We rent automation kit to small workshops, by the week or the month, and they keep asking for a robot that can work beside people without a fence. I'd like us to build our own six-axis collaborative arm, 2,000 a year. It should carry 3 kg, gripper included, at least 550 mm from the base axis to the tool axis, turn every joint at 150°/s or more, and come back to the same point within 0.05 mm. Give the shoulder 120° each way from upright, the elbow 130° each way and the other joints at least three quarters of a turn each way. One person fits it, so keep it under 20 kg.

It has to fit what we own. Our stands have a 150 mm square top with four M8 holes on a 130 mm circle and two 5 mm pins 122 mm apart, midway between the holes; the plug may overhang. Grippers use ISO 9409-1-50-4-M6 and an eight-pole M8 plug: 24 V at 1.5 A, two inputs, two outputs, RS-485. Our 48 V cabinet gives up to 20 A for the motors, a control supply that stays on in a stop, and two separate stop channels, through a size 3A twelve-pole connector. Typical draw should be about 120 W.

These arms will be bumped, wiped down and moved by people who never read instructions. So: IP54, 0 to 50 °C, and no cables along the outside to snag. Near people it runs at 0.25 m/s, and it must notice a hand about 40 mm from its forearm or wrist before it hits it. If power fails or someone presses stop, no joint may sag, and one fault in the stop wiring mustn't keep it moving. Our depot must reach any joint's electronics without taking the arm apart.

The designer's answer:

**Reach, and what the shoulder must hold**

An arm is hard to control when fully straight, so 550 mm can't be its end. I take 274 mm from shoulder to elbow, 230 mm to the first wrist axis and 116 mm on to the tool axis: 620 mm. At 550 mm, with the wrist at shoulder height and the tool pointing down, the elbow is then still bent by more than 60°.

At full stretch the payload alone asks 3 × 9.81 × 0.62 = 18 N m of the shoulder. The arm's own weight asks more than that. I estimate 60 N m in all at J2 and 28 N m at J3, to be confirmed on the first arm. At J4 the payload can stand √(116² + 105²) = 156 mm out, which is 4.6 N m, or about 8 N m with the wrist's own mass.

Could one joint size serve all six axes? The large gear, motor and brake weigh 1.49 kg and the wrist's 0.63 kg. Large drives at J4 to J6 would add 0.86 × 9.81 × (0.504 + 0.504 + 0.62) = 14 N m at J2. That makes 74 N m, over the 64 N m its gear bears. The wrist size can't serve the elbow either, with 14 N m where 28 are needed. A large drive there would work, but takes 0.46 × 9.81 × 0.274 = 1.2 N m of J2's thin margin. So there are three: large at J1 and J2, elbow at J3, wrist at J4 to J6.

The layout is side by side. The upper arm lies 126 mm beside the base axis and the forearm 12 mm, so they pass each other with 114 − 48 − 45 = 21 mm between them. A fork at the elbow would put both in one plane, and the forearm would run into the upper arm. The price is an elbow adapter that brings the forearm back toward the middle. The second wrist housing still lies in the upper arm's plane, so the elbow is limited to 155°, and the controller must check the wrist's pose once the elbow is bent past a right angle.

**One joint, three sizes**

Repeatability picks the gear. One arcminute of backlash at the shoulder is 0.18 mm at 620 mm, over three times the allowance. I use bought strain wave units of size 20, 17 and 14, each with its own crossed roller bearing. The flexspline is held and the circular spline turns, so the ratio is 101. A second encoder reads the output itself: at 20 bits, one step is 2π × 620 / 2²⁰ = 0.004 mm at the tool.

The large motor gives 1.0 N m, and 1.0 × 101 × 0.73 = 74 N m at the output, so the gear's 64 N m sets the rating. The elbow's 0.5 N m motor gives 36 N m and the wrist's 0.2 N m motor 14 N m. At 180°/s the large motor turns at 180 / 6 × 101 = 3,030 rpm, under its 3,500. The others reach 223°/s at 3,750 rpm, under 4,000. J1 has no weight to hold on a level stand, but it must accelerate the whole arm, so it shares J2's drive and its 107 N m peak.

Spring-applied brakes sit on the motor shafts, where they can be small: 1.2 × 101 = 121 N m at J2, 81 at J3 and 30 at the wrist, before friction helps.

All of this is stacked round a hollow shaft of 42CrMo4 steel in two ball bearings. The output flange and bearing plates are turned from 6061-T6 bar, because their bores and pilots centre the gear and the encoders. The rear and encoder plates stay bare, since the earth path runs through them.

**Leads through turning joints**

A hose of cables outside would snag, so everything runs through the middle. A tube inside the spinning shaft turns with the output and has a bore of 12 mm, or 9 mm at the wrist. Two 2 mm² power leads and six thin loose cores pass through it, from board to board; the last tube, to the tool, has only the cores. A rubber clamp at the tube's mouth and a bush in the drive board grip them, with 3 mm of slack between. A full turn takes up about 1 mm on the power leads (√(110² + 15²) − 110). Slip rings would allow endless turning, but nobody asked for that, and they wear.

Motor power has its own pair. The control supply and both stop channels run with the bus. Stop A feeds the brake coils and enables the gate drivers' supply; Stop B feeds that supply and holds a second switch in each coil's return. Either one alone stops the motors and closes the brakes, with no software involved.

**Castings, seams and covers**

At 2,000 arms I need 4,000 large, 2,000 elbow and 6,000 wrist housings. Milling from solid would turn most of each block into chips, and behind each side port the room is wider than its mouth. So housings and arm tubes are gravity die cast in A356 round sand cores, with 1 mm of stock where they are machined. Walls are 4 mm from J1 to the elbow housing and 3 mm from the elbow adapter outward. At the upper arm's waist, 76 mm over a 68 mm bore, the 107 N m peak gives 107,000 / 15,500 = 7 MPa, so strength doesn't set the wall.

Each seam is a spigot in a sleeve, with a dowel, an O-ring and radial M3 screws: sixteen on the two larger sizes and eight at the wrist. At J2 each screw's share is 107 / 0.042 / 16 = 160 N. Axial bolts would need ears outside the barrel. Radial ones hide under a silicone band, and a joint can be taken out from outside.

Drive boards lie at the back of each joint under an ABS cap held by three screws. The three larger joints hide these under a disc that is prised off; wrist joints have the sensing skin over them.

For sensing I use copper foil electrodes under silicone, on plastic carriers, since metal there would screen them. At 0.25 m/s, a 50 ms reaction uses 12.5 mm of the 40 mm, and the rest needs only about 1.1 m/s² of braking. Pressure pads would report only after the hit.

**Building and servicing it**

Each joint is built and run on the bench. Then base, J1, J2, upper arm, J3, adapter, forearm and the three wrist joints go on in turn, with the leads threaded at every face. The tool end, bands, caps and skins follow. In the depot, a drive board is reached by taking off a disc, three screws and the cap, or at the wrist by pulling off the skin and removing its carrier, its board and the cap.

**Against the brief**

- 3 kg payload: not shown yet. With the wrist turned so that the flange stands 504 + 156 = 660 mm out, J2 uses about 61 of 64 N m. This is the tightest margin: a load centred 100 mm beyond the flange adds 3 × 9.81 × 0.08 = 2.4 N m and leaves almost nothing. Before release the load must be worked out from weighed parts; over 64 N m, J2 needs a larger gear.
- Reach: met, 620 mm against 550. Speed: met, 180°/s at J1 and J2 and 223°/s elsewhere, against 150.
- Travel: met. The elbow turns ±155° against 130°, though past a right angle only with the wrist turned clear of the upper arm. The other joints turn ±360° against 270°, but on a stand the shoulder gets only about 145° each way, against 120°, before the elbow meets the stand. There are no hard stops; only the controller protects the leads from overwinding. That limit must be shown to survive a single fault, or the joints need stops.
- Mass: met, 16.5 kg against 20.
- Stand: met. Four bolt holes lie on a 130 mm circle and two 5 mm pin holes 122 mm apart. The foot is 133 mm across its flats and 150 mm across its rounded corners, which point at the square's corners. Tool face: met, four M6 on a 50 mm circle round a 31.5 mm bore. Tool plug: met, eight-pole M8 with two inputs, two outputs and RS-485. Cabinet connector: met, size 3A with twelve poles.
- Repeatability, IP54, 0 to 50 °C, 120 W, the 0.25 m/s limit near people and the tool's 24 V supply: to be tested.
- Sensing at 40 mm: missed on the neck side of the wrist housings, elsewhere to be tested. The wrist electrodes cover the half of each housing that faces away from its neck, so the neck side depends on the field's spread, and the earthed metal housing blocks that. Before release, the neck side needs electrodes of its own, which the model doesn't have yet. Still to be worked out are how the saddle holds them off the housing and how their leads reach the skin board; their range so close to that metal is to be tested. Upper arm, elbow and tool body don't sense, so a hand could be crushed between elbow and stand. The controller therefore stops the arm on contact, when a motor draws more current than load and movement explain; the force on a person is to be tested, and some false stops may be the price.
- No sagging: the brakes' torque is enough to hold every joint, 121 N m against 61 at J2, 81 against 28 at J3 and 30 against 8 at the wrist; how far the arm drops while they close is to be tested. If only the motor supply fails, the stop channels keep the brakes open; how the boards then close them in time must be worked out. Single stop fault: to be tested. There are two independent channels, but no safety performance level has been worked out yet.
- No outside cables, and electronics within reach: met.

Two castings need care. The base is thick beside its bolt pockets, so its die needs chills there; the elbow adapter's die needs chills round the neck and a riser on the crown, where the disc's seat is milled afterwards. Without these, which the model doesn't show yet, they would risk voids.

design.py (build123d, millimetres) builds the pieces and their assembly, and ends with product, the parts list, where each made piece names the folder of its shop programs. Its other words: bodies: what moves as one, the first standing still; joins: how the copies of a body hold; joints: a tree, each at 0 in the pose drawn; couples: gears, screws, belts and cables; cables: drawn only; order: each copy with the way it comes from, and how far; show: about six seconds of the product at work; stands: false if it is held, hung or bolted down; mounted: what a wall, door or bench holds; yearly: how many are made in a year; spec: the ratings, loads, sizes and flows of such a product; drives: what moves each axis; tools: tool points with their payload; unit: two parts of one bought reducer or screw; tolerances: datums, sizes and fits that matter, by piece. Part 1 of 3:

FILE: design.py
"""Six-axis collaborative arm for 3 kg, with a sensing skin on forearm and wrist."""
import math
from collections import defaultdict
from functools import cache
from types import SimpleNamespace as Sizes

from build123d import *


# ---------------------------------------------------------------- axes
SHOULDER_HEIGHT = 135
UPPER_ARM = 274
FOREARM = 230
WRIST_OFFSET = 128  # J1 to J5, sideways
WRIST_STEP = 116  # J4 to J6, along J5
TOOL_REACH = 105  # J5 to the tool face
UPPER_ARM_LEAN = 50.5  # from upright, toward +x
FOREARM_LEAN = -35.5

# ---------------------------------------------------------------- seams: a spigot in a sleeve, radial screws under a band
SEAM_GAP = 0.5  # between a sleeve and the housing that turns on it
SLEEVE_DEPTH = 9.5
SLEEVE_LIP = 1.5
BAND_WIDTH = 7
BAND_THICK = 2
STRETCH = 1.8  # on the diameter of every band, cuff and skin
BAND_GRIP = 0.4  # by which the forearm shells squeeze their bands
ORING_CORD, ORING_Z, ORING_GROOVE, ORING_DEPTH = 1, 1.7, 1.4, 0.8  # in every spigot, squeezed by a fifth
SEAM_SCREW_Z = SLEEVE_LIP + BAND_WIDTH / 2
SEAM_LEDGE = 7.5  # width of the face that carries the dowel
DOWEL_D, DOWEL_LENGTH, DOWEL_INSET = 3, 8, 3.5
DOWEL_PLAY, DOWEL_SLOT, DOWEL_SLOT_DEPTH = 0.02, 3.8, 4.7  # the dowel's other end stands in a radial slot
FIT, SEAM_FIT, FLATS_FIT = 0.04, 0.03, 0.15  # come off close seats, off the spigots of the seams, and off flats
REGISTER_FIT = 0.01  # of the pilots and seats that centre gear, shaft and encoders
BOND_GAP, JOURNAL_PRESS, CAM_PRESS = 0.02, 0.01, 0.02  # round the front bearing, on k5 journals, and on the cam's seat
LEAD, EASE = 0.5, 0.3  # lead-in chamfers, large and small
M3, M3_CORE, M3_CLEAR, M3_SINK = 3, 2.5, 3.4, 6.8

# ---------------------------------------------------------------- inside of every joint
WALL = 4
CAST_ROUND = 2
CAST_STOCK = 1  # on every face of a casting that is machined
WEB = 7
RIM_SLANT = 24
FLANGE_LIP = 4  # centres the circular spline and carries the track of the output seal
FLANGE_THICK = SLEEVE_DEPTH + SEAM_GAP
FLANGE_COUNTERBORE, FLANGE_WEB = 3.5, 7
OUTPUT_SEAL_WIDTH, OUTPUT_SEAL_STEP = 3, 1
SHAFT_START, CAM_START, CAM_END = -3.5, 3, 13
FRONT_BEARING_Z, BEARING_WIDTH = 24.5, 7
SEAL_WIDTH = 4
SEAL_Z = FRONT_BEARING_Z - SEAL_WIDTH - 2
TRACK_END, TRACK_RELIEF = SEAL_Z + SEAL_WIDTH + 0.5, 0.06  # the shaft seal's track is so much smaller than the bearing that passes over it
FACE_GROOVE, FACE_GROOVE_DEPTH = 1.3, 0.75  # of the O-rings on both faces of a gear, squeezed by a quarter
END_TURNS = 4
PLATE_RIM = 3
WAVE_WASHER = 1
BRAKE_LENGTH, BRAKE_GRIP = 14, 7
BRAKE_ANGLES = [60, 180, 300]
RING_WEB, RING_THICK = 2.5, 1.8  # of the motor's encoder ring, and of the output's
NUT_PITCH, SHAFT_NUT, TUBE_NUT = 0.5, 2.5, 3
LEG_ANGLES = [45, 135, 225, 315]  # the encoder plate stands on four legs
LEG_SKIRT, LEG_SKIRT_WALL, LEG_GRIP = 2, 1.5, 24.5
READER_THICK, READER_GAP, READER_RECESS = 1.6, 0.6, 1
READER_ANGLES = [90, 270]
ENCODER_PLATE_THICK = 5
TUBE_BEARING_WIDTH = 4
TUBE_SCREW_ANGLES = [60, 180, 300]
SPACER_LENGTH = 6
STANDOFF_STUD, SPACER_THREAD, POST_THREAD = 4.5, 3.7, 7  # the stud of every standoff, and the depth of the thread in a spacer and in a post
BOARD_D, BOARD_BORE, BOARD_THICK = 68, 15, 1.6
BOARD_HOLE_R, BOARD_HOLE_D = 24, 3.2
BOARD_ANGLES = [60, 180, 300]
HEAT_PAD, HEAT_PAD_AT = (24, 10, 7), (-5.5, 22.5)  # under the three-phase bridge, squeezed by a seventh
POWER_LEAD_D, CORE_D, BUSH_GRIP, BUSH_SQUEEZE = 2.4, 1.1, 0.2, 0.35
BUNDLE_D = round(3 * CORE_D, 1)
LANES = {"plus": (POWER_LEAD_D, 2.4, 8), "minus": (POWER_LEAD_D, 2.4, 292), "control": (BUNDLE_D, 1.9, 150)}  # through a joint: diameter, radius, angle
CLAMP_LENGTH, CLAMP_HEAD = 6, 1.2  # of the bush that grips the leads in the mouth of a cable tube
NOTCH_WIDTH = 20  # way for the leads, on the side of the port
NOTCH_R = 27
LEAD_NOTCH_WIDTH, NOTCH_CORNER = 7, 3.2
SOCKETS = {"plus": (13.9, -7), "minus": (1.6, -14.2), "tube control": (-27, -9.5), "port control": (21.2, -16), "motor": (-5.3, 12.6),
           "brake": (13, 3), "encoder": (14.5, 12.5), "skin": (-17.5, 5.5),  # on the drive board
           "last control": (19, 0), "tool": (-13, 8)}  # on the tool board
SOCKET_TURNS = {"tube control": 90, "port control": 180, "last control": 90, "tool": 90}
PLUG_PITCH = 2  # JST PHD, two rows: 3 A, 250 V, for cores of 0.08 to 0.33 mm2
CONTROL_PLUG = ["STOP_A", "GND", "GND", "STOP_B", "CAN_H", "CAN_L", "CONTROL", "EARTH"]  # no neighbour of a stop channel carries 48 V in a stop
TOOL_PLUG = ["GND", "TOOL_24V", "OUT1", "OUT2", "IN1", "IN2", "RS485_A", "RS485_B", "-", "-"]  # ten ways, so that the control plug doesn't fit it

# ---------------------------------------------------------------- caps
CAP_WALL = 2.2
CAP_BEVEL, CAP_BEVEL_WIDTH = 2.5, 9
CAP_LINE, CAP_LINE_DEPTH = 2, 0.6  # a fine groove, so far inside the rim
GASKET_THICK, GASKET_GAP, GASKET_WIDTH, GASKET_INSET = 2, 1.35, 3.2, 0.5  # closed-cell foam, squeezed by a third
DISC_DEPTH, DISC_WALL, DISC_SQUARE, DISC_SLOPE, DISC_GAP = 4.2, 1.6, 0.04, 6, 0.4
WELL_D = 7.4
DRAFT = 1.5
SCREW_SEAT = 2  # plastic under a screw's head
PRY_D, PRY_SLOT = 7, 1.6  # a pocket under the disc's rim takes a screwdriver


def joint_sizes(**given):
    """One size of joint. Z runs from the housing's output face to the cap, X toward the port."""
    s = Sizes(**given)
    s.spigot = s.gear_d - 6
    s.dowel_r = s.spigot / 2 - DOWEL_INSET
    s.gear_screw_r = s.gear_d / 2 - 3
    s.output_seal_d = s.gear_d + 2 * OUTPUT_SEAL_STEP
    s.flange_angles = [360 * k / s.flange_screws for k in range(s.flange_screws)]
    s.seam_angles = [a + 180 / s.flange_screws for a in s.flange_angles]  # one seam screw between each two of the flange
    s.race_d = s.gear_d - 14
    s.spline_d = s.gear_d - 20
    s.nose_seal_d = s.nose_d + 6
    s.tube_pilot_d = s.nose_d + 2
    s.tube_screw_r = s.nose_seal_d / 2 + 3
    s.leg_r = s.stator_d / 2 + 4
    s.leg_side = s.leg_r * math.sqrt(0.5) - 4
    s.plate_d = s.stator_d + 14
    s.legs_d = s.plate_d + 2 * LEG_SKIRT_WALL
    s.lead_notch_r = s.stator_d / 2 - 6
    s.brake_screw_r = s.brake_d / 2 - 3.5
    s.reader_screw_r = s.ring_d / 2 + 4
    s.reader_d = 2 * s.reader_screw_r + 5
    s.web_z = s.gear_z - s.gear_grip + s.gear_screw - WEB  # the front plate's rim makes up the length between gear and web
    s.spline_ring, s.flexspline_ring = s.flex_d + 1, s.stator_d + 3  # bores of the gear's two O-rings
    s.stack_z = FRONT_BEARING_Z + BEARING_WIDTH + 1 + END_TURNS
    s.rear_bearing_z = s.stack_z + s.rotor_seat + END_TURNS + 1
    s.motor_end_z = s.rear_bearing_z + 3
    s.brake_z = s.rear_bearing_z + BEARING_WIDTH + WAVE_WASHER + 1.5
    s.ring_z = s.brake_z + BRAKE_LENGTH + 0.5
    s.shaft_end_z = s.ring_z + RING_WEB + SHAFT_NUT
    s.output_ring_z = s.shaft_end_z + 0.5
    s.ring_top_z = s.output_ring_z + RING_THICK
    s.encoder_plate_z = s.ring_top_z + READER_GAP + READER_THICK
    s.deck_z = s.encoder_plate_z + ENCODER_PLATE_THICK
    s.tube_bearing_z = s.encoder_plate_z + 0.5
    s.tube_end_z = s.tube_bearing_z + TUBE_BEARING_WIDTH + TUBE_NUT
    s.board_z = s.deck_z + SPACER_LENGTH
    s.post_z = s.board_z + BOARD_THICK
    s.cap_seat_z = s.post_z + s.post
    return s


# Shaft, tube, bearings and encoder are the same in the two larger sizes
# The gears have the catalogue's diameters, bolt circles and lengths from face to face (gear_z); the rear plate's own two screws stand between those of the gear
MAIN_SHAFT = dict(gear_screw=30, plate_angles=[105, 255], rotor_seat=20, shaft_bore=17, nose_d=20, nose_seal=4, circlip=1.2, circlip_groove_d=19, shaft_end_d=23, shaft_flats=21, journal=25,
                  rotor_bore=28, bearing_d=37, hub_d=40, seal_d=32, tube_d=16, tube_bore=12, tube_seat=15, tube_bearing_d=21, ring_d=44, post=18, flange_screws=16, wall=WALL)
WRIST_SHAFT = dict(gear_screw=25, plate_angles=[90, 270], rotor_seat=12, shaft_bore=14, nose_d=17, nose_seal=3, circlip=1, circlip_groove_d=16.2, shaft_end_d=19, shaft_flats=17.5, journal=20,
                   rotor_bore=23, bearing_d=32, hub_d=32, seal_d=26, tube_d=13, tube_bore=9, tube_seat=12, tube_bearing_d=18, ring_d=36, post=35, flange_screws=8, wall=3)
LARGE = joint_sizes(name="Large", d=96, belly_d=102, belly_z=68, top_d=94, length=137, port_z=60, port_end=65.5, rim_z=101, disc_d=69,
                    gear_d=90, gear_z=29, gear_grip=20, flex_d=51, flange_screw_r=31, gear_angles=[30 * k for k in range(12)], stator_d=70, stack=20, rotor_d=42, brake_d=60, **MAIN_SHAFT)
ELBOW = joint_sizes(name="Elbow", d=88, belly_d=93, belly_z=66, top_d=86, length=137, port_z=55, port_end=64.5, rim_z=100, disc_d=62,
                    gear_d=80, gear_z=26.5, gear_grip=17.5, flex_d=43, flange_screw_r=27, gear_angles=[30 * k for k in range(12)], stator_d=60, stack=16, rotor_d=36, brake_d=52, **MAIN_SHAFT)
WRIST = joint_sizes(name="Wrist", d=78, belly_d=80, belly_z=60, top_d=75, length=141, port_z=59, port_end=56.5, rim_z=95,
                    gear_d=70, gear_z=23.5, gear_grip=15.5, flex_d=36, flange_screw_r=22, gear_angles=[22.5 + 45 * k for k in range(8)], stator_d=50, stack=12, rotor_d=31, brake_d=44, **WRIST_SHAFT)

# ---------------------------------------------------------------- base
BASE_HEIGHT = SHOULDER_HEIGHT - LARGE.port_z - SEAM_GAP
FOOT_D, FOOT_SQUARE, FOOT_THICK = 141, 0.06, 7.5
FLARE = [(FOOT_THICK, 135, 0.06), (18, 117, 0.04), (29, 106.5, 0.022), (40, 101, 0.01), (52, 99, 0.003), (64, 98, 0)]  # z, diameter, squareness
BASE_ROOM = [(52, 0), (51, 8), (46, 20), (43.5, 34), (42, 56)]  # radius, z
FOOT_BOLT_R, FOOT_BOLT_D = 65, 9  # four M8 bolts on a 130 circle
FOOT_PIN_R, FOOT_PIN_D = 61, 5
CORNERS = [45, 135, 225, 315]
POCKET_APEX, POCKET_ROUND = 49.6, 5
COVER_D, COVER_THICK, COVER_SCREW_R = 112, 3, 44.5
INLET_X, INLET_Z, INLET_BORE, INLET_SCREWS = 67, 24, 22, 30  # face for a size 3A bulkhead housing
INLET_BOSS_WIDTH, INLET_BOSS_TAPER = 34, 10
INLET_FLANGE, INLET_HEIGHT = 4, 19

# ---------------------------------------------------------------- arms
UPPER_ARM_Y = LARGE.port_end + SEAM_GAP + LARGE.port_z
FOREARM_Y = WRIST_OFFSET - WRIST_STEP
ADAPTER = Sizes(d=ELBOW.d, belly_d=90, belly_z=45, top_d=83, length=114, port_end=60, print_d=36, disc_d=ELBOW.disc_d, wall=WRIST.wall,
                port_z=UPPER_ARM_Y - ELBOW.port_z - SEAM_GAP - FOREARM_Y)
UPPER_TUBE = Sizes(length=UPPER_ARM - LARGE.port_end - ELBOW.port_end, root=LARGE, tip=ELBOW, waist=[(0.25, 82.5), (0.52, 76), (0.78, 80)],
                   root_relief=[(41, 9)], tip_relief=[(37.5, 135)], wall=WALL)
FORE_TUBE = Sizes(length=FOREARM - ADAPTER.port_end - WRIST.port_end, root=WRIST, tip=WRIST, waist=[(0.14, 69), (0.5, 62), (0.86, 69)],
                  root_relief=[(30.5, 7)], tip_relief=[(30.5, 106)], wall=WRIST.wall)

# ---------------------------------------------------------------- skin
SKIN = Sizes(d=94, belly_d=94, belly_z=52, top_d=89.4, length=141, port_z=WRIST.port_z)
SKIN_FOOT, SKIN_CROWN, SKIN_STEP, SKIN_LIP_D = -2.5, 150, 1.3, 79.6
SKIN_CUFF_Z, CUFF_WALL, TONGUE_ARC = 4.5, 3, 160
CUFF_CHANNEL_R = (WRIST.d - STRETCH) / 2 + CUFF_WALL
STEP_LOW, STEP_HIGH, STEP_ANGLE, STEP_RUN = 59, 130, 55, 16  # the S-shaped step; angles count from the side opposite the port
WINDOW_X, WINDOW_HALF = 9, 50
SKIN_SEAM = 0.8  # from the window down to the foot
SADDLE_BEAD = 4  # lies under the skin all round the window
COLLAR_D, COLLAR_WALL, COLLAR_LONG, COLLAR_SHORT = 90, 2.5, 53.5, 49
FLUTE_Z, FLUTE_DEPTH, FLUTE_R, FLUTE_SLANT, FLUTE_PITCH = 27, 0.8, 5, 28, 10
CROWN_FLUTES = 36
CARRIER_D, CARRIER_TOP_D, CARRIER_FOOT, CARRIER_TOP, CARRIER_WALL = 89.8, 82.6, 0.6, 144.6, 1.6
CARRIER_EDGE = [(0.5, -1), (3, 88)]  # x and z along each edge of its open side
HEM_Z, HEM_WEB, HEM_LAP, HEM_GROOVE, HEM_LIP = (6, 85), 1.8, 2.5, 1, 1  # the skin hooks round both of these edges, and pinches them
SEAM_HOOK, SEAM_LUG, HOOK_PLAY = 3, 4, 0.3  # each side of the skin's seam ends in a hook, behind a lug in the cuff's channel
ROOF_RING_D, ROOF_RING_HEIGHT, ROOF_RING_GRIP, KEYPAD_GRIP = 34.6, 2.4, 1, 0.6  # the skin is stretched round a ring on the carrier's roof, and above it round the keypad
ROOF_WINDOW_R, ROOF_WINDOW_ARC, ROOF_SLOT = (18.5, 31), 84, 2  # the sockets of the skin board are reached through the carrier's roof
ELECTRODE, SCREEN_WIDTH, ELECTRODE_THICK, ELECTRODE_Z = (44, 128), 132, 0.1, 8  # electrodes outside the carrier, an earthed screen inside
ELECTRODE_ANGLES = [120, 180, 240]
CHANNEL_R, CHANNEL_ANGLES = 22.3, [100, 206, 240, 335]  # sockets of the three electrodes and of the forearm's
COAX_D, SKIN_CABLE_D = 0.8, 1.6
CAP_LANES = [(SKIN_CABLE_D, 1.5, 270), (COAX_D, 1.5, 90)]  # in a wrist cap's bush: the skin board's cable and, at J4, the forearm's lead
SKIN_SOCKET_ANGLE = 22
SKIN_BOARD_D, SKIN_BOARD_Z, SKIN_LEAD_R, SKIN_LEAD_D = 57, 137, 21, 7
WRIST_RECESS_D = 60
KEYPAD_D, KEYPAD_TOP, KEY_R = 31, 154, 9.5
KEY_WIDTH, KEY_WEB, KEY_WEB_THICK = 5, 2, 0.5  # each key hangs in thin webs
SWITCH_HEIGHT, KEY_GAP, KEYPAD_SQUEEZE = 13, 0.2, 0.5  # switches with long hard stems; the carrier squeezes a bead on the keypad's foot
KEY_Z = SKIN_BOARD_Z + BOARD_THICK + SWITCH_HEIGHT + KEY_GAP
SHELL_D, SHELL_FROM, SHELL_SKIN, SHELL_WALL, SHELL_SEAM = 90, 52, 1.8, 2, 0.8  # the forearm's skin and its two carriers
SHELL_LENGTH = FOREARM - COLLAR_SHORT - 1 - SHELL_FROM
SHELL_SCREW_Y, SHELL_SCREW_Z, SHELL_SLOT_Z, SHELL_SLOT, SHELL_SEAT = 39.5, 23, 9, 4.8, 4
SHELL_LIP, SHELL_LIP_LENGTH, SHELL_REBATE = 2, 68, 1.6  # the two lips of the seam are squeezed by a fifth
SHELL_ELECTRODE, SHELL_SCREEN, SHELL_LEAD_D, FOIL_HOLE_D = (80, 116), (84, 120), 5, 4  # an electrode outside each carrier, an earthed screen inside

# ---------------------------------------------------------------- tool end: ISO 9409-1-50-4-M6
TOOL_FACE = TOOL_REACH - WRIST.port_z - SEAM_GAP  # below the tool body's sleeve
TOOL_BODY_LENGTH, TOOL_FLOOR = 38, 3.5
TOOL_FLANGE_D, TOOL_FLANGE_THICK = 63, 11
TOOL_CIRCLE_R, TOOL_PILOT_D, TOOL_PILOT_DEPTH, TOOL_PIN_D = 25, 31.5, 6, 6
TOOL_SCREW_R, TOOL_SCREW_ANGLES = 21.5, [22.5 + 45 * k for k in range(8)]  # a dowel stands on the same circle
TOOL_FLOOR_Z = TOOL_FLANGE_THICK + TOOL_FLOOR - TOOL_FACE
TOOL_BOARD_D, TOOL_BOARD_FLAT, TOOL_BOARD_HOLE_R = 49, 17, 18
TOOL_BOARD_ANGLES = [90, 270]
SOCKET_Z, SOCKET_X, SOCKET_FLAT = -26, 37, 14  # M8 x 1 panel socket

LOW = (Align.CENTER, Align.CENTER, Align.MIN)
OVER = Rot(180, 0, 0)


# ================================================================ sketches and features that many pieces share
def sin(degrees):
    return math.sin(math.radians(degrees))


def cos(degrees):
    return math.cos(math.radians(degrees))


def tan(degrees):
    return math.tan(math.radians(degrees))


def polar(r, angle, z=0):
    return Vector(r * cos(angle), r * sin(angle), z)


def half_section(*run):
    """A sketch on XZ through (radius, z) corners; a list among them is a smooth curve, and a corner's third number rounds it."""
    edges, last = [], None
    parts = [[Vector(r, 0, z) for r, z, *_ in (item if isinstance(item, list) else [item])] for item in run]
    for points in parts + [parts[0][:1]]:
        if last is not None and (points[0] - last).length > 1e-6:
            edges.append(Edge.make_line(last, points[0]))
        if len(points) > 1:
            edges.append(Edge.make_spline(points))
        last = points[-1]
    face = Face(Wire(edges))
    for item, points in zip(run, parts):
        if isinstance(item, tuple) and len(item) == 3:
            face = face.fillet_2d(item[2], [face.vertices().sort_by_distance(points[0])[0]])
    return face


def ring_section(bore, d, z0, z1):
    return half_section((bore / 2, z0), (d / 2, z0), (d / 2, z1), (bore / 2, z1))


def closed_curve(points):
    return Wire([Edge.make_spline(points, periodic=True, parameters=list(range(len(points) + 1)))])


def bowed_square(d, squareness, z):
    """A circle drawn out toward four corners."""
    return Face(Wire([Edge.make_spline([polar(d / 2 * (1 - squareness * cos(4 * a)), a, z) for a in range(c, c + 91, 15)], tangents=[polar(1, c + 90), polar(1, c + 180)])
                      for c in CORNERS]))


def on_circle(r, z, angles, turn=Rot()):
    return [Pos(polar(r, a, z)) * turn for a in angles]


def radial(r, z, angles):
    """Places on a cylinder, each with its Z pointing outward."""
    return [Rot(0, 0, a) * Pos(r, 0, z) * Rot(0, 90, 0) for a in angles]


def holes(name, places, d, depth, thread=0, tap=0, sink=0, ream=False, flat=False):
    """Equal holes, each going down its place's Z. thread is the size and tap its depth; sink is a countersink's diameter."""
    return Sizes(name=name, places=places, d=d, depth=depth, thread=thread, tap=tap, sink=sink, ream=ream, flat=flat)


def tapped(name, places, tap, through=False):
    return holes(name, places, M3_CORE, tap + (1.5 if through else 1), M3, tap)


def cut_holes(*groups):
    for h in groups:
        r, mouth = h.d / 2, (h.thread or h.d) / 2
        wall = [(h.sink / 2, 0.5), (h.sink / 2, 0), (mouth, mouth - h.sink / 2)] if h.sink else [(mouth, 0.5)]
        wall += [(mouth, -h.tap), (r, -h.tap)] if h.thread else []
        tip = 0 if h.flat else r / tan(59)
        with Locations(*h.places):
            add(Solid.revolve(half_section((0, 0.5), *wall, (r, -h.depth), (0, -h.depth - tip)), 360, Axis.Z),
                rotation=(0, 0, 50), mode=Mode.SUBTRACT)


def cut_notch(r, width):
    """A way for leads, open toward +X."""
    with BuildSketch() as notch:
        with Locations((r + 20, 0)):
            RectangleRounded(40, width, NOTCH_CORNER)
    extrude(notch.sketch, 200, both=True, mode=Mode.SUBTRACT)


def cut_dowel_slot(place):
    """Close on the dowel across, and free along the place's X, so that it doesn't fight the spigot."""
    with BuildSketch(Plane(place)) as slot:
        SlotOverall(DOWEL_SLOT, DOWEL_D + DOWEL_PLAY)
    extrude(slot.sketch, -DOWEL_SLOT_DEPTH, mode=Mode.SUBTRACT)


def cut_face_groove(bore, z, way):
    """For an O-ring of that bore, in the face at z; the metal lies toward `way`."""
    middle = bore + ORING_CORD
    revolve(ring_section(middle - FACE_GROOVE, middle + FACE_GROOVE, *sorted((z, z + way * FACE_GROOVE_DEPTH))), mode=Mode.SUBTRACT)


def two_flats(d, flats, z):
    with BuildSketch(Plane.XY.offset(z)) as section:
        Circle(d / 2)
        Rectangle(flats, d, mode=Mode.INTERSECT)
    return section.sketch


# ---------------------------------------------------------------- barrels and their ports
def barrel_r(s, z):
    end, span = (s.d, s.belly_z) if z < s.belly_z else (s.top_d, s.length - s.belly_z)
    return (s.belly_d - (s.belly_d - end) * ((z - s.belly_z) / span) ** 2) / 2


def barrel_line(s, z0, z1, inset=0):
    return [(barrel_r(s, z0 + (z1 - z0) * k / 8) - inset, z0 + (z1 - z0) * k / 8) for k in range(9)]


def barrel_section(s, z0, z1, inset=0):
    return half_section((0, z0), barrel_line(s, z0, z1, inset), (0, z1))


def neck(s, d, reach, inset=0, spread=(8, 14)):
    """The blend from a barrel to a round port of diameter d, which ends at x = reach."""
    rings = [[] for _ in range(7)]
    for a in (180 + 11.25 * k for k in range(32)):
        y, z = d / 2 * sin(a), s.port_z + d / 2 * cos(a)
        r = barrel_r(s, z) - inset
        turn = math.asin(y / r)
        away = Vector(y * math.cos(turn), z - s.port_z).normalized()
        width = spread[0] + (spread[1] - spread[0]) * sin(a) ** 2

        def on_barrel(far, sunk):
            return polar(barrel_r(s, z + far * away.Y) - inset - sunk, math.degrees(turn + far * away.X / r), z + far * away.Y)

        start = Vector(reach, y, z)
        poles = [start, start + (on_barrel(0, 0) - start) * 0.7, on_barrel(0.3 * width, -0.1), on_barrel(width, 0.4)]
        for k, ring in enumerate(rings):
            ring.append(sum((p * math.comb(3, i) * (k / 6) ** i * (1 - k / 6) ** (3 - i) for i, p in enumerate(poles)), Vector()))
    rings.append([Vector(-10, 0.8 * p.Y, p.Z) for p in rings[-1]])
    wires = [closed_curve(ring) for ring in rings]
    return Solid(Shell([Face(wires[0]), *Shell.make_loft(wires[:-1]).faces(), *Shell.make_loft(wires[-2:], ruled=True).faces(), Face(wires[-1])]))


def port_place(s):
    """A sleeve's place: Z points out of its mouth, X to its dowel."""
    return Location(Plane((s.port_end, 0, s.port_z), x_dir=(0, 0, -1), z_dir=(1, 0, 0)))


def rim_plane(s, above=0):
    return Plane((0, 0, s.rim_z), x_dir=(cos(RIM_SLANT), 0, sin(RIM_SLANT)), z_dir=(-sin(RIM_SLANT), 0, cos(RIM_SLANT))).offset(above)


def add_port(s, size, stock=0):
    """The neck of a barrel s, with a sleeve for a joint of that size."""
    length = SLEEVE_LIP + BAND_WIDTH
    add(neck(s, size.d, s.port_end - length + 1))
    with Locations(port_place(s) * Pos(0, 0, 0.5 - length)):
        Cylinder(size.d / 2 + CAST_STOCK + 0.2, length - 0.5 + stock, align=LOW)


def port_room(s, size):
    """What the core leaves free in a neck."""
    mouth, inner, wide, floor = size.spigot / 2 - CAST_STOCK, size.spigot / 2 - 3, size.d / 2 - size.wall - 1.5, CAST_STOCK - SLEEVE_DEPTH
    with BuildPart() as room:
        revolve(half_section((0, 3), (mouth, 3), (mouth, floor), (inner, floor), (inner, floor - 4), (wide, floor - 11), (wide, -s.port_end), (0, -s.port_end)))
        # a rib for the dowel
        with BuildSketch(Plane.XY.offset(floor)):
            with Locations((size.dowel_r + 10, 0)):
                SlotOverall(29, 9)
        extrude(amount=-s.port_end, mode=Mode.SUBTRACT)
    return room.part.moved(port_place(s))


def cut_sleeve(place, size):
    """Bore, lip, band groove and dowel slot of a sleeve."""
    bore, r, groove_end = size.spigot / 2, size.d / 2, -SLEEVE_LIP - BAND_WIDTH
    inside = half_section((0, 1), (bore + LEAD, 1), (bore + LEAD, 0), (bore, -LEAD), (bore, -SLEEVE_DEPTH), (0, -SLEEVE_DEPTH))
    outside = half_section((r + 1.5, 1), (r, 1), (r, -SLEEVE_LIP), (r - BAND_THICK, -SLEEVE_LIP), (r - BAND_THICK, groove_end), (r + 1.5, groove_end))
    with Locations(place):
        add([Solid.revolve(section, 360, Axis.Z) for section in (inside, outside)], mode=Mode.SUBTRACT)
    cut_dowel_slot(dowel_place(place, size))


def dowel_place(place, size):
    return place * Pos(size.dowel_r, 0, -SLEEVE_DEPTH)


def seam_screw_places(place, size):
    return [place * p for p in radial(size.d / 2 - BAND_THICK - 0.1, -SEAM_SCREW_Z, size.seam_angles)]


def sleeve_holes(place, size):
    wall = (size.d - size.spigot) / 2 - BAND_THICK
    return [holes("SEAM SCREWS", [place * p for p in radial(size.d / 2 - BAND_THICK, -SEAM_SCREW_Z, size.seam_angles)], M3_CLEAR, wall + 0.5, sink=M3_SINK + 0.1)]


def cut_oring_groove(place, size):
    """In the spigot that goes into the sleeve at that place, between the sleeve's mouth and the screws."""
    with Locations(place):
        add(Solid.revolve(ring_section(size.spigot - 2 * ORING_DEPTH, size.spigot + 1, -ORING_Z - ORING_GROOVE / 2, ORING_GROOVE / 2 - ORING_Z), 360, Axis.Z), mode=Mode.SUBTRACT)


def spigot_holes(place, size, through):
    """Threads and dowel of the spigot that goes into the sleeve at that place."""
    return [tapped("SEAM THREADS", [place * p for p in radial(size.spigot / 2, -SEAM_SCREW_Z, size.seam_angles)], SEAM_LEDGE + (1 if through else -0.5), through),
            holes("DOWEL", [dowel_place(place, size) * OVER], DOWEL_D, DOWEL_LENGTH / 2 + 1.5, ream=True)]


# ================================================================ castings
def housing_body(s, stock=0):
    with BuildPart() as body:
        revolve(barrel_section(s, -stock, s.length))
        add_port(s, s, stock)
        split(bisect_by=rim_plane(s, stock), keep=Keep.BOTTOM)
    return body.part


def housing_room(s):
    """The hollow round the gear seat and the motor tube."""
    web_end, tube_r, end = s.web_z + WEB, s.stator_d / 2 + 3.8, s.motor_end_z + CAST_STOCK
    with BuildPart() as room:
        wall = barrel_line(s, web_end + 4, s.length + 10, s.wall)
        revolve(half_section((0, web_end), (wall[0][0] - 0.2, web_end, CAST_ROUND), wall, (0, s.length + 10)))
        add(port_room(s, s))
        revolve(half_section((0, 0), (s.gear_d / 2 + WALL + 1, 0), (s.gear_d / 2 + WALL + 1, web_end), (tube_r, web_end, CAST_ROUND), (tube_r, end), (0, end)), mode=Mode.SUBTRACT)
        # two ribs and four bosses take the screws of the rear and encoder plates
        with BuildSketch(Plane.XY.offset(web_end - 2)):
            with Locations(*[Rot(0, 0, a) * Pos(s.leg_r + 6, 0) for a in LEG_ANGLES if cos(a) < 0]):
                Rectangle(22, 7)
            with Locations(*on_circle(s.leg_r, 0, [a for a in LEG_ANGLES if cos(a) > 0] + s.plate_angles)):
                Circle(3.8)
        extrude(amount=end - web_end + 2, mode=Mode.SUBTRACT)
    return room.part


def housing_holes(s):
    return [*sleeve_holes(port_place(s), s),
            tapped("GEAR SCREWS", on_circle(s.gear_screw_r, s.web_z, s.gear_angles, OVER), WEB + 1, through=True),
            tapped("PLATE SCREWS", on_circle(s.leg_r, s.motor_end_z, LEG_ANGLES + s.plate_angles), 6.5)]


def housing(s):
    seal, gear, motor, spot, step_z = s.output_seal_d / 2, s.gear_d / 2, s.stator_d / 2, s.legs_d / 2 + 0.4, LEAD + OUTPUT_SEAL_WIDTH
    with BuildPart() as piece:
        add(housing_body(s))
        add(housing_room(s), mode=Mode.SUBTRACT)
        # seats of the output seal and of the gear, and one bore for both plates and the stator
        revolve(half_section((0, -1), (seal + LEAD, -1), (seal + LEAD, 0), (seal, LEAD), (seal, step_z), (gear + EASE, step_z), (gear, step_z + EASE), (gear, s.web_z),
                             (motor + LEAD, s.web_z), (motor, s.web_z + LEAD), (motor, s.motor_end_z), (spot, s.motor_end_z), (spot, s.motor_end_z + 2), (0, s.motor_end_z + 2)),
                mode=Mode.SUBTRACT)
        cut_sleeve(port_place(s), s)
        cut_holes(*housing_holes(s))
    return piece.part


def make_large_housing():
    return housing(LARGE)


def make_elbow_housing():
    return housing(ELBOW)


def make_wrist_housing():
    return housing(WRIST)


BASE_SLEEVE = Pos(0, 0, BASE_HEIGHT)
INLET_PLACE = Location(Plane((INLET_X, 0, INLET_Z), x_dir=(0, 0, 1), z_dir=(1, 0, 0)))


def base_body(stock=0):
    with BuildPart() as body:
        loft([bowed_square(FOOT_D + 0.3, FOOT_SQUARE, -stock), bowed_square(FOOT_D, FOOT_SQUARE, FOOT_THICK)])
        with BuildPart():
            loft([bowed_square(d, squareness, z) for z, d, squareness in FLARE])
            # a V-shaped pocket over each bolt
            with BuildSketch() as pocket:
                tip = POCKET_APEX - POCKET_ROUND * (1 / sin(45) - 1)
                Polygon((tip, 0), (tip + 35, -35), (tip + 35, 35), align=None)
                fillet(pocket.vertices().sort_by(Axis.X)[0], POCKET_ROUND)
            wedge = extrude(pocket.sketch, BASE_HEIGHT, dir=(-sin(1), 0, cos(1)), mode=Mode.PRIVATE)
            with PolarLocations(0, len(CORNERS), CORNERS[0]):
                add(wedge, mode=Mode.SUBTRACT)
        revolve(half_section((0, FLARE[-1][0]), (LARGE.d / 2 + 0.4, FLARE[-1][0]), (LARGE.d / 2 + 0.2, BASE_HEIGHT + stock), (0, BASE_HEIGHT + stock)))
        # arched boss of the inlet
        with BuildSketch(Plane.YZ.offset(INLET_X + stock)) as arch:
            with Locations((0, INLET_Z + 2)):
                Circle(INLET_BOSS_WIDTH / 2)
            half, flank = INLET_BOSS_WIDTH / 2, INLET_Z + 10
            Polygon((half * cos(2), INLET_Z + 2 + half * sin(2)), (-half * cos(2), INLET_Z + 2 + half * sin(2)), (-half - flank * tan(2), -8), (half + flank * tan(2), -8), align=None)
        with BuildPart():
            extrude(arch.sketch, INLET_X - 40, dir=(-1, 0, 0), taper=-INLET_BOSS_TAPER)
            split(bisect_by=Plane.XY.offset(-stock), keep=Keep.TOP)
    return body.part


def base_room(stock=0):
    """Open to the table, with a rib behind each pocket."""
    ledge, top = LARGE.spigot / 2 - SEAM_LEDGE, BASE_ROOM[-1][1]
    with BuildPart() as room:
        revolve(half_section((0, -stock - 1), (BASE_ROOM[0][0] + 0.2, -stock - 1), *BASE_ROOM[1:], (ledge + 0.5, top + 2), (ledge, BASE_HEIGHT + stock + 1), (0, BASE_HEIGHT + stock + 1)))
        with Locations(*on_circle(POCKET_APEX + 1.5, -stock - 2, CORNERS)):
            Cone(10.5, 12.5, top + stock + 6, align=LOW, mode=Mode.SUBTRACT)
    return room.part


def base_holes():
    return Sizes(below=[holes("BOLT HOLES", on_circle(FOOT_BOLT_R, 0, CORNERS, OVER), FOOT_BOLT_D, FOOT_THICK + 1),
                        holes("PIN HOLES", on_circle(FOOT_PIN_R, 0, [90, 270], OVER), FOOT_PIN_D, 5, ream=True),
                        tapped("COVER SCREWS", on_circle(COVER_SCREW_R, COVER_THICK + 0.2, CORNERS, OVER), 8.5)],
                 inlet=[tapped("INLET SCREWS", [INLET_PLACE * Pos(way * INLET_SCREWS / 2, 0) for way in (1, -1)], 9.5)],
                 sleeve=sleeve_holes(BASE_SLEEVE, LARGE))


def make_base():
    with BuildPart() as piece:
        add(base_body())
        add(base_room(), mode=Mode.SUBTRACT)
        with Locations((0, 0, -1)):
            Cylinder(COVER_D / 2 + 0.3, COVER_THICK + 1.2, align=LOW, mode=Mode.SUBTRACT)
        with Locations(INLET_PLACE * Pos(0, 0, 1) * OVER):
            Cylinder(INLET_BORE / 2, 30, align=LOW, mode=Mode.SUBTRACT)
        cut_sleeve(BASE_SLEEVE, LARGE)
        cut_holes(*(h for group in vars(base_holes()).values() for h in group))
    return piece.part


def base_cover_holes():
    return [holes("COVER SCREWS", on_circle(COVER_SCREW_R, 0, CORNERS, OVER), M3_CLEAR, COVER_THICK + 1, sink=M3_SINK)]


def make_base_cover():
    with BuildPart() as piece:
        Cylinder(COVER_D / 2, COVER_THICK, align=LOW)
        cut_holes(*base_cover_holes())
    return piece.part


def tube_ends(t):
    """The places of the two sleeves that an arm tube goes into, with their sizes."""
    return [(Location(), t.root), (Pos(0, 0, t.length) * OVER, t.tip)]


def tube_body(t):
    line = [(t.root.d / 2, 0.2), *((d / 2, share * t.length) for share, d in t.waist), (t.tip.d / 2, t.length - 0.2)]
    a, b, end = (t.root.spigot - SEAM_FIT) / 2, (t.tip.spigot - SEAM_FIT) / 2, t.length + SLEEVE_DEPTH
    return half_section((0, -SLEEVE_DEPTH), (a - LEAD, -SLEEVE_DEPTH), (a, LEAD - SLEEVE_DEPTH), (a, 0.2), line, (b, t.length - 0.2), (b, end - LEAD), (b - LEAD, end), (0, end))


def tube_room(t, beyond=1):
    a, b = t.root.spigot / 2 - SEAM_LEDGE, t.tip.spigot / 2 - SEAM_LEDGE
    line = [(d / 2 - t.wall, share * t.length) for share, d in t.waist]
    return half_section((0, -SLEEVE_DEPTH - beyond), (a, -SLEEVE_DEPTH - beyond), (a, 1), *t.root_relief, line, *t.tip_relief, (b, t.length - 1),
                        (b, t.length + SLEEVE_DEPTH + beyond), (0, t.length + SLEEVE_DEPTH + beyond))


def tube_holes(t):
    groups = [h for place, size in tube_ends(t) for h in spigot_holes(place, size, through=True)]
    if t is FORE_TUBE:
        groups.append(holes("SKIN LEADS", radial(t.waist[1][1] / 2, t.length / 2, [180]), SHELL_LEAD_D, t.wall + 1))
    return groups


def arm_tube(t):
    with BuildPart() as piece:
        revolve(tube_body(t))
        revolve(tube_room(t), mode=Mode.SUBTRACT)
        for place, size in tube_ends(t):
            cut_oring_groove(place, size)
        cut_holes(*tube_holes(t))
    return piece.part


def make_upper_arm():
    return arm_tube(UPPER_TUBE)


def make_forearm_tube():
    return arm_tube(FORE_TUBE)


def crowned_section(s, z0):
    """A barrel whose end has a fine groove inside its rim, and from there swells to a flat."""
    edge = s.length - CAP_BEVEL
    line = barrel_line(s, z0, edge - 1)
    r = line[-1][0]
    crown = [(r - CAP_LINE, edge - CAP_LINE_DEPTH), (r - CAP_BEVEL_WIDTH / 2, s.length - 0.9), (r - CAP_BEVEL_WIDTH + 1, s.length)]
    return half_section((0, z0), line, (r - 0.8, edge), (r - CAP_LINE + CAP_LINE_DEPTH, edge), crown, (0, s.length))


def dish(d, top, grown=0):
    """The seat of a cap disc, whose rim lies at top."""
    steps = [(d + 0.2, 1), (d, -DISC_WALL), (d - 2 * DISC_SLOPE, -DISC_DEPTH)]
    return Solid.make_loft([bowed_square(size + 2 * grown, DISC_SQUARE, top + z - max(grown, 0) * (0.4, 0.4, 1)[k]).outer_wire() for k, (size, z) in enumerate(steps)], ruled=True)


def adapter_body(stock=0):
    with BuildPart() as body:
        revolve(crowned_section(ADAPTER, SLEEVE_LIP + BAND_WIDTH - 1))
        with Locations((0, 0, -stock)):
            Cylinder(ELBOW.d / 2 + CAST_STOCK + 0.2, SLEEVE_LIP + BAND_WIDTH - 0.5 + stock, align=LOW)
        add_port(ADAPTER, WRIST, stock)
    return body.part


def adapter_room():
    s, ledge, mouth, roof = ADAPTER, ELBOW.spigot / 2 - SEAM_LEDGE, ELBOW.spigot / 2 - CAST_STOCK, ADAPTER.length - DISC_DEPTH - ADAPTER.wall
    with BuildPart() as room:
        revolve(half_section((0, -3), (mouth, -3), (mouth, SLEEVE_DEPTH - CAST_STOCK), (ledge, SLEEVE_DEPTH - CAST_STOCK), (ledge, SLEEVE_DEPTH + 6.5),
                             barrel_line(s, SLEEVE_DEPTH + 9, roof - 2, s.wall), (s.top_d / 2 - s.wall - 2, roof), (s.print_d / 2, roof), (s.print_d / 2, s.length + 3), (0, s.length + 3)))
        add(port_room(s, WRIST))
    return room.part


def adapter_holes():
    return [*sleeve_holes(OVER, ELBOW), *sleeve_holes(port_place(ADAPTER), WRIST)]


def make_elbow_adapter():
    with BuildPart() as piece:
        add(adapter_body())
        add(adapter_room(), mode=Mode.SUBTRACT)
        add(dish(ADAPTER.disc_d, ADAPTER.length), mode=Mode.SUBTRACT)
        cut_sleeve(OVER, ELBOW)
        cut_sleeve(port_place(ADAPTER), WRIST)
        cut_holes(*adapter_holes())
    return piece.part


# ================================================================ turned pieces of a joint, in the housing's coordinates
def flange_holes(s):
    seam, dowel = spigot_holes(Pos(0, 0, -SEAM_GAP), s, through=False)
    mouths = on_circle(s.flange_screw_r, -FLANGE_THICK, s.flange_angles, OVER)
    return Sizes(rim=[seam], face=[holes("SPLINE SCREWS", mouths, M3_CLEAR, FLANGE_THICK + 0.5), holes("COUNTERBORES", mouths, 6, FLANGE_COUNTERBORE, flat=True), dowel,
                                   tapped("TUBE SCREWS", on_circle(s.tube_screw_r, -FLANGE_WEB, TUBE_SCREW_ANGLES, OVER), FLANGE_WEB + 1, through=True)])


def flange_outline(s):
    """Spigot and seal track, the pilot of the circular spline, the seat of the nose seal, and the bore that centres the cable tube."""
    rim, pilot, seal, bore, recess = (s.spigot - SEAM_FIT) / 2, s.spline_d / 2, s.nose_seal_d / 2, s.tube_pilot_d / 2, s.flange_screw_r - 4
    return [(bore + EASE, -FLANGE_WEB), (recess, -FLANGE_WEB), (recess, -FLANGE_THICK), (rim - LEAD, -FLANGE_THICK), (rim, LEAD - FLANGE_THICK), (rim, FLANGE_LIP - LEAD),
            (rim - LEAD, FLANGE_LIP), (pilot + LEAD, FLANGE_LIP), (pilot, FLANGE_LIP - LEAD), (pilot, 0), (seal + EASE, 0), (seal, -EASE), (seal, -s.nose_seal),
            (bore, -s.nose_seal), (bore, EASE - FLANGE_WEB)]


def output_flange(s):
    with BuildPart() as piece:
        revolve(half_section(*flange_outline(s)))
        cut_oring_groove(Pos(0, 0, -SEAM_GAP), s)
        cut_face_groove(s.spline_ring, 0, -1)
        cut_holes(*flange_holes(s).rim, *flange_holes(s).face)
    return piece.part


def cable_tube_holes(s):
    return [holes("TUBE SCREWS", on_circle(s.tube_screw_r, -FLANGE_THICK, TUBE_SCREW_ANGLES, OVER), M3_CLEAR, FLANGE_THICK - FLANGE_WEB + 0.5)]


def cable_tube_outline(s):
    """A head with its pilot, and at the far end the seat of encoder ring and bearing, threaded for their nut."""
    r, seat, bore, head, pilot, pilot_end = s.tube_d / 2, (s.tube_seat - REGISTER_FIT) / 2, s.tube_bore / 2, s.tube_screw_r + 3, (s.tube_pilot_d - REGISTER_FIT) / 2, SHAFT_START - 0.8
    return [(bore, -FLANGE_THICK), (head - EASE, -FLANGE_THICK), (head, EASE - FLANGE_THICK), (head, -FLANGE_WEB), (pilot, -FLANGE_WEB), (pilot, pilot_end - EASE), (pilot - EASE, pilot_end),
            (r, pilot_end), (r, s.output_ring_z), (seat, s.output_ring_z), (seat, s.tube_end_z - EASE), (seat - EASE, s.tube_end_z), (bore, s.tube_end_z)]


def cable_tube(s):
    with BuildPart() as piece:
        revolve(half_section(*cable_tube_outline(s)))
        cut_holes(*cable_tube_holes(s))
    return piece.part

def shaft_outline(s, grinding_stock=0):
    """Nose for the inner seal, cam seat, the shaft seal's track, front journal, collar, rotor seat, rear journal, brake seat, and the encoder ring's seat, threaded for its nut."""
    nose, cam, track, journal = (d / 2 + grinding_stock for d in (s.nose_d, s.shaft_end_d + CAM_PRESS, s.journal - TRACK_RELIEF, s.journal + JOURNAL_PRESS))
    bore, rotor, end, seat = s.shaft_bore / 2, (s.rotor_bore - FIT) / 2, (s.shaft_end_d - FIT) / 2, (s.nose_d - REGISTER_FIT) / 2
    lead, front, rear, rear_end = s.journal / 2 - EASE, FRONT_BEARING_Z + BEARING_WIDTH, s.rear_bearing_z, s.rear_bearing_z + BEARING_WIDTH + 1
    return [(bore, SHAFT_START), (s.nose_d / 2 - LEAD, SHAFT_START), (nose, SHAFT_START + 1), (nose, CAM_START), (s.shaft_end_d / 2 - EASE, CAM_START), (cam, CAM_START + 1), (cam, CAM_END),
            (lead, CAM_END), (track, CAM_END + 1), (track, TRACK_END), (journal, TRACK_END + 0.5), (journal, front),
            (rotor, front), (rotor, front + 1), (rotor + 1, front + 2), (rotor + 1, s.stack_z), (rotor, s.stack_z),
            (rotor, rear - EASE), (rotor - EASE, rear), (journal, rear), (journal, rear_end - LEAD), (lead, rear_end), (end, rear_end), (end, s.ring_z), (seat, s.ring_z),
            (seat, s.shaft_end_z - EASE), (seat - EASE, s.shaft_end_z), (bore, s.shaft_end_z)]


def shaft_flats(s):
    """From and to of the flats that drive the cam and the brake disc."""
    return [(CAM_START - 1, CAM_END), (s.brake_z + 1, s.ring_z + 1)]


def circlip_groove(s):
    """Diameter and width of the DIN 471 groove in front of the cam."""
    return s.circlip_groove_d, s.circlip + 0.1


def motor_shaft(s):
    groove_d, groove = circlip_groove(s)
    with BuildPart() as piece:
        revolve(half_section(*shaft_outline(s)))
        revolve(ring_section(groove_d, s.nose_d + 1, CAM_START - groove, CAM_START), mode=Mode.SUBTRACT)
        for z0, z1 in shaft_flats(s):
            with Locations(*[(way * ((s.shaft_flats - FLATS_FIT) / 2 + 2), 0, z0) for way in (1, -1)]):
                Box(4, s.journal, z1 - z0, align=LOW, mode=Mode.SUBTRACT)
    return piece.part


def front_plate_holes(s):
    return [holes("GEAR SCREWS", on_circle(s.gear_screw_r, s.gear_z, s.gear_angles, OVER), M3_CLEAR, s.web_z - s.gear_z + 0.5)]


def front_plate_outline(s):
    pilot, rim, hub, seat, seal = (s.stator_d - REGISTER_FIT) / 2, s.gear_d / 2 - 0.2, s.hub_d / 2, (s.bearing_d + BOND_GAP) / 2, s.seal_d / 2
    back, throat = FRONT_BEARING_Z + BEARING_WIDTH, s.journal / 2 + 1
    return [(seal + EASE, SEAL_Z), (hub, SEAL_Z), (hub, s.gear_z - 1), (hub + 1, s.gear_z), (rim, s.gear_z), (rim, s.web_z - LEAD), (rim - LEAD, s.web_z), (pilot, s.web_z),
            (pilot, s.stack_z - LEAD), (pilot - LEAD, s.stack_z), (pilot - 1.8, s.stack_z), (pilot - 1.8, back), (seat + EASE, back), (seat, back - EASE), (seat, FRONT_BEARING_Z),
            (seat - 2, FRONT_BEARING_Z), (seat - 2, FRONT_BEARING_Z - 0.5), (throat, FRONT_BEARING_Z - 0.5), (throat, SEAL_Z + SEAL_WIDTH), (seal, SEAL_Z + SEAL_WIDTH), (seal, SEAL_Z + EASE)]


def front_plate(s):
    """Holds the shaft seal and the front bearing, which takes the cam's thrust both ways. Its rim lies under the gear's screws, and the stator stops on its pilot."""
    with BuildPart() as piece:
        revolve(half_section(*front_plate_outline(s)))
        cut_face_groove(s.flexspline_ring, s.gear_z, 1)
        cut_holes(*front_plate_holes(s))
    return piece.part


def rear_plate_holes(s):
    return [holes("PLATE SCREWS", on_circle(s.leg_r, s.motor_end_z + PLATE_RIM, LEG_ANGLES + s.plate_angles), M3_CLEAR, PLATE_RIM + 0.5),
            tapped("BRAKE SCREWS", on_circle(s.brake_screw_r, s.brake_z, BRAKE_ANGLES), 6.5)]


def rear_plate_outline(s):
    pilot, rim, seat, pad = (s.stator_d - REGISTER_FIT) / 2, (s.plate_d - REGISTER_FIT) / 2, (s.bearing_d + REGISTER_FIT) / 2, s.brake_d / 2 + 0.5
    rim_z, lip_z = s.motor_end_z + PLATE_RIM, s.rear_bearing_z + BEARING_WIDTH + WAVE_WASHER
    return [(seat + EASE, s.rear_bearing_z), (pilot - LEAD, s.rear_bearing_z), (pilot, s.rear_bearing_z + LEAD), (pilot, s.motor_end_z), (rim, s.motor_end_z),
            (rim, rim_z - EASE), (rim - EASE, rim_z), (pad, rim_z), (pad, s.brake_z), (seat - 3, s.brake_z), (seat - 3, lip_z), (seat, lip_z), (seat, s.rear_bearing_z + EASE)]


def rear_plate(s):
    """Holds the rear bearing against its wave washer and carries the brake, on two screws of its own; its rim centres the encoder plate."""
    with BuildPart() as piece:
        revolve(half_section(*rear_plate_outline(s)))
        cut_notch(s.lead_notch_r, LEAD_NOTCH_WIDTH)
        cut_holes(*rear_plate_holes(s))
    return piece.part


def encoder_plate_holes(s):
    mouths = on_circle(s.leg_r, s.deck_z, LEG_ANGLES)
    return [holes("PLATE SCREWS", mouths, M3_CLEAR, s.deck_z - s.motor_end_z - PLATE_RIM + 0.5), holes("COUNTERBORES", mouths, 6, s.deck_z - s.motor_end_z - LEG_GRIP, flat=True),
            tapped("SPACERS AND READER", on_circle(BOARD_HOLE_R, s.deck_z, BOARD_ANGLES) + on_circle(s.reader_screw_r, s.deck_z, READER_ANGLES),
                   ENCODER_PLATE_THICK + READER_RECESS + 1, through=True)]


def encoder_plate_outline(s):
    """A cup: the skirt that goes over the rear plate's rim, the recess of the reader and the bearing's bore are turned in one chucking."""
    seat, recess, inner, skirt, r = (s.tube_bearing_d + REGISTER_FIT) / 2, s.reader_d / 2, s.stator_d / 2, s.plate_d / 2, s.legs_d / 2
    z, foot = s.encoder_plate_z, s.motor_end_z + PLATE_RIM
    return [(skirt + EASE, foot - LEG_SKIRT), (r, foot - LEG_SKIRT), (r, s.deck_z), (seat + EASE, s.deck_z), (seat, s.deck_z - EASE), (seat, z), (recess, z),
            (recess, z - READER_RECESS), (inner, z - READER_RECESS), (inner, foot), (skirt, foot), (skirt, foot - LEG_SKIRT + EASE)]


def encoder_plate(s):
    """Carries the encoder's reader, the cable tube's bearing and the drive board, on four legs."""
    with BuildPart() as piece:
        revolve(half_section(*encoder_plate_outline(s)))
        with BuildSketch(Plane.XY.offset(s.encoder_plate_z - READER_RECESS)):
            with PolarLocations(0, 2, angular_range=180):
                Rectangle(s.legs_d + 2, 2 * s.leg_side)
        extrude(amount=-s.encoder_plate_z, mode=Mode.SUBTRACT)
        cut_notch(NOTCH_R, NOTCH_WIDTH)
        cut_holes(*encoder_plate_holes(s))
    return piece.part


def make_large_output_flange():
    return output_flange(LARGE)


def make_elbow_output_flange():
    return output_flange(ELBOW)


def make_wrist_output_flange():
    return output_flange(WRIST)


def make_large_front_plate():
    return front_plate(LARGE)


def make_elbow_front_plate():
    return front_plate(ELBOW)


def make_wrist_front_plate():
    return front_plate(WRIST)


def make_large_rear_plate():
    return rear_plate(LARGE)


def make_elbow_rear_plate():
    return rear_plate(ELBOW)


def make_wrist_rear_plate():
    return rear_plate(WRIST)


def make_large_encoder_plate():
    return encoder_plate(LARGE)


def make_elbow_encoder_plate():
    return encoder_plate(ELBOW)


def make_wrist_encoder_plate():
    return encoder_plate(WRIST)


def make_motor_shaft():
    return motor_shaft(LARGE)


def make_wrist_motor_shaft():
    return motor_shaft(WRIST)


def make_cable_tube():
    return cable_tube(LARGE)


def make_wrist_cable_tube():
    return cable_tube(WRIST)


# ================================================================ tool end; z = 0 is the end of the tool body's sleeve
SOCKET_PLACE = radial(SOCKET_X, SOCKET_Z, [180])[0]
TOOL_DOWEL = Pos(TOOL_SCREW_R, 0, TOOL_FLOOR_Z - TOOL_FLOOR)  # clocks the flange


def tool_body_holes():
    return Sizes(inside=[holes("FLANGE SCREWS", on_circle(TOOL_SCREW_R, TOOL_FLOOR_Z, TOOL_SCREW_ANGLES), M3_CLEAR, TOOL_FLOOR + 0.5, sink=M3_SINK),
                         tapped("BOARD SPACERS", on_circle(TOOL_BOARD_HOLE_R, TOOL_FLOOR_Z, TOOL_BOARD_ANGLES), TOOL_FLOOR + 1, through=True)],
                 socket=[holes("SOCKET M8 X 1", [SOCKET_PLACE], 7, 12, thread=8, tap=10)],
                 sleeve=sleeve_holes(Location(), WRIST))


def tool_body_outline():
    """Before the band's groove is cut."""
    r, bore, room, pilot, floor = WRIST.d / 2, WRIST.spigot / 2, WRIST.spigot / 2 - 6.5, (TOOL_FLANGE_D + REGISTER_FIT) / 2, TOOL_FLOOR_Z - TOOL_FLOOR
    return [(0, floor), (pilot, floor), (pilot, LEAD - TOOL_BODY_LENGTH), (pilot + LEAD, -TOOL_BODY_LENGTH), (r - LEAD, -TOOL_BODY_LENGTH), (r, LEAD - TOOL_BODY_LENGTH), (r, 0),
            (bore + LEAD, 0), (bore, -LEAD), (bore, -SLEEVE_DEPTH), (room, -SLEEVE_DEPTH), (room, TOOL_FLOOR_Z), (0, TOOL_FLOOR_Z)]


def make_tool_body():
    with BuildPart() as piece:
        revolve(half_section(*tool_body_outline()))
        cut_sleeve(Location(), WRIST)
        cut_dowel_slot(TOOL_DOWEL * OVER)
        with Locations(SOCKET_PLACE):
            Box(SOCKET_FLAT, WRIST.d / 2, 5, align=LOW, mode=Mode.SUBTRACT)
        cut_holes(*(h for group in vars(tool_body_holes()).values() for h in group))
    return piece.part


def tool_flange_holes():
    """ISO 9409-1-50-4-M6: four M6 threads and a 6 H7 pin hole on a 50 circle."""
    return Sizes(face=[holes("TOOL THREADS M6", on_circle(TOOL_CIRCLE_R, -TOOL_FACE, CORNERS, OVER), 5, TOOL_FLANGE_THICK + 3, thread=6, tap=TOOL_FLANGE_THICK + 2),
                       holes("PIN HOLE", on_circle(TOOL_CIRCLE_R, -TOOL_FACE, [180], OVER), TOOL_PIN_D, 7.5, ream=True)],
                 back=[tapped("FLANGE SCREWS", on_circle(TOOL_SCREW_R, TOOL_FLANGE_THICK - TOOL_FACE, TOOL_SCREW_ANGLES), 8),
                       holes("DOWEL", [TOOL_DOWEL], DOWEL_D, DOWEL_LENGTH / 2 + 1.5, ream=True),
                       holes("ROOM FOR STUDS", on_circle(TOOL_BOARD_HOLE_R, TOOL_FLANGE_THICK - TOOL_FACE, TOOL_BOARD_ANGLES), M3_CLEAR, 2.2)])


def tool_flange_outline():
    """The 63 h8 rim and 31.5 H7 centring bore of ISO 9409-1-50-4-M6."""
    rim, pilot, face, back = TOOL_FLANGE_D / 2, TOOL_PILOT_D / 2, -TOOL_FACE, TOOL_FLANGE_THICK - TOOL_FACE
    return [(0, face + TOOL_PILOT_DEPTH), (pilot, face + TOOL_PILOT_DEPTH), (pilot, face + LEAD), (pilot + LEAD, face), (rim - LEAD, face), (rim, face + LEAD),
            (rim, back - LEAD), (rim - LEAD, back), (0, back)]


def make_tool_flange():
    with BuildPart() as piece:
        revolve(half_section(*tool_flange_outline()))
        cut_holes(*tool_flange_holes().face, *tool_flange_holes().back)
    return piece.part


# ================================================================ caps, gaskets and bands
def cone_at(places, d, z0, z1, mode):
    """Drafted pins or bosses, d across at z0 and growing toward z1."""
    grown = abs(z1 - z0) * tan(DRAFT)
    with Locations(*places):
        add(Solid.revolve(half_section((0, z0), (d / 2, z0), (d / 2 + grown, z1), (0, z1)), 360, Axis.Z), rotation=(0, 0, 50), mode=mode)


POSTS = on_circle(BOARD_HOLE_R, 0, BOARD_ANGLES)


def pry_place(s):
    return [Pos(s.disc_d / 2 * (1 - DISC_SQUARE) + PRY_SLOT - PRY_D / 2, 0)]


def cap_form(s):
    """A cap's outside, with the seat of its disc or board and the wells of its screws."""
    seat = s.cap_seat_z + SCREW_SEAT
    with BuildPart() as form:
        if s is WRIST:
            line = barrel_line(s, s.belly_z, s.length - 1)
            revolve(half_section((0, s.belly_z), line, (line[-1][0] - 1, s.length), (WRIST_RECESS_D / 2 + 0.3, s.length), (WRIST_RECESS_D / 2, seat), (0, seat)))
            cone_at(POSTS, 6.4, SKIN_BOARD_Z, seat - 1, Mode.ADD)
            cone_at([Pos(SKIN_LEAD_R, 0)], SKIN_LEAD_D, s.cap_seat_z, s.length, Mode.SUBTRACT)
        else:
            revolve(crowned_section(s, s.belly_z))
            add(dish(s.disc_d, s.length), mode=Mode.SUBTRACT)
            cone_at(POSTS, WELL_D, seat, s.length + 1, Mode.SUBTRACT)
            cone_at(pry_place(s), PRY_D, s.length - DISC_DEPTH + 0.4, s.length + 1, Mode.SUBTRACT)
        cone_at(POSTS, M3_CLEAR, s.cap_seat_z, s.length + 1, Mode.SUBTRACT)
        split(bisect_by=rim_plane(s, GASKET_GAP), keep=Keep.TOP)
    return form.part
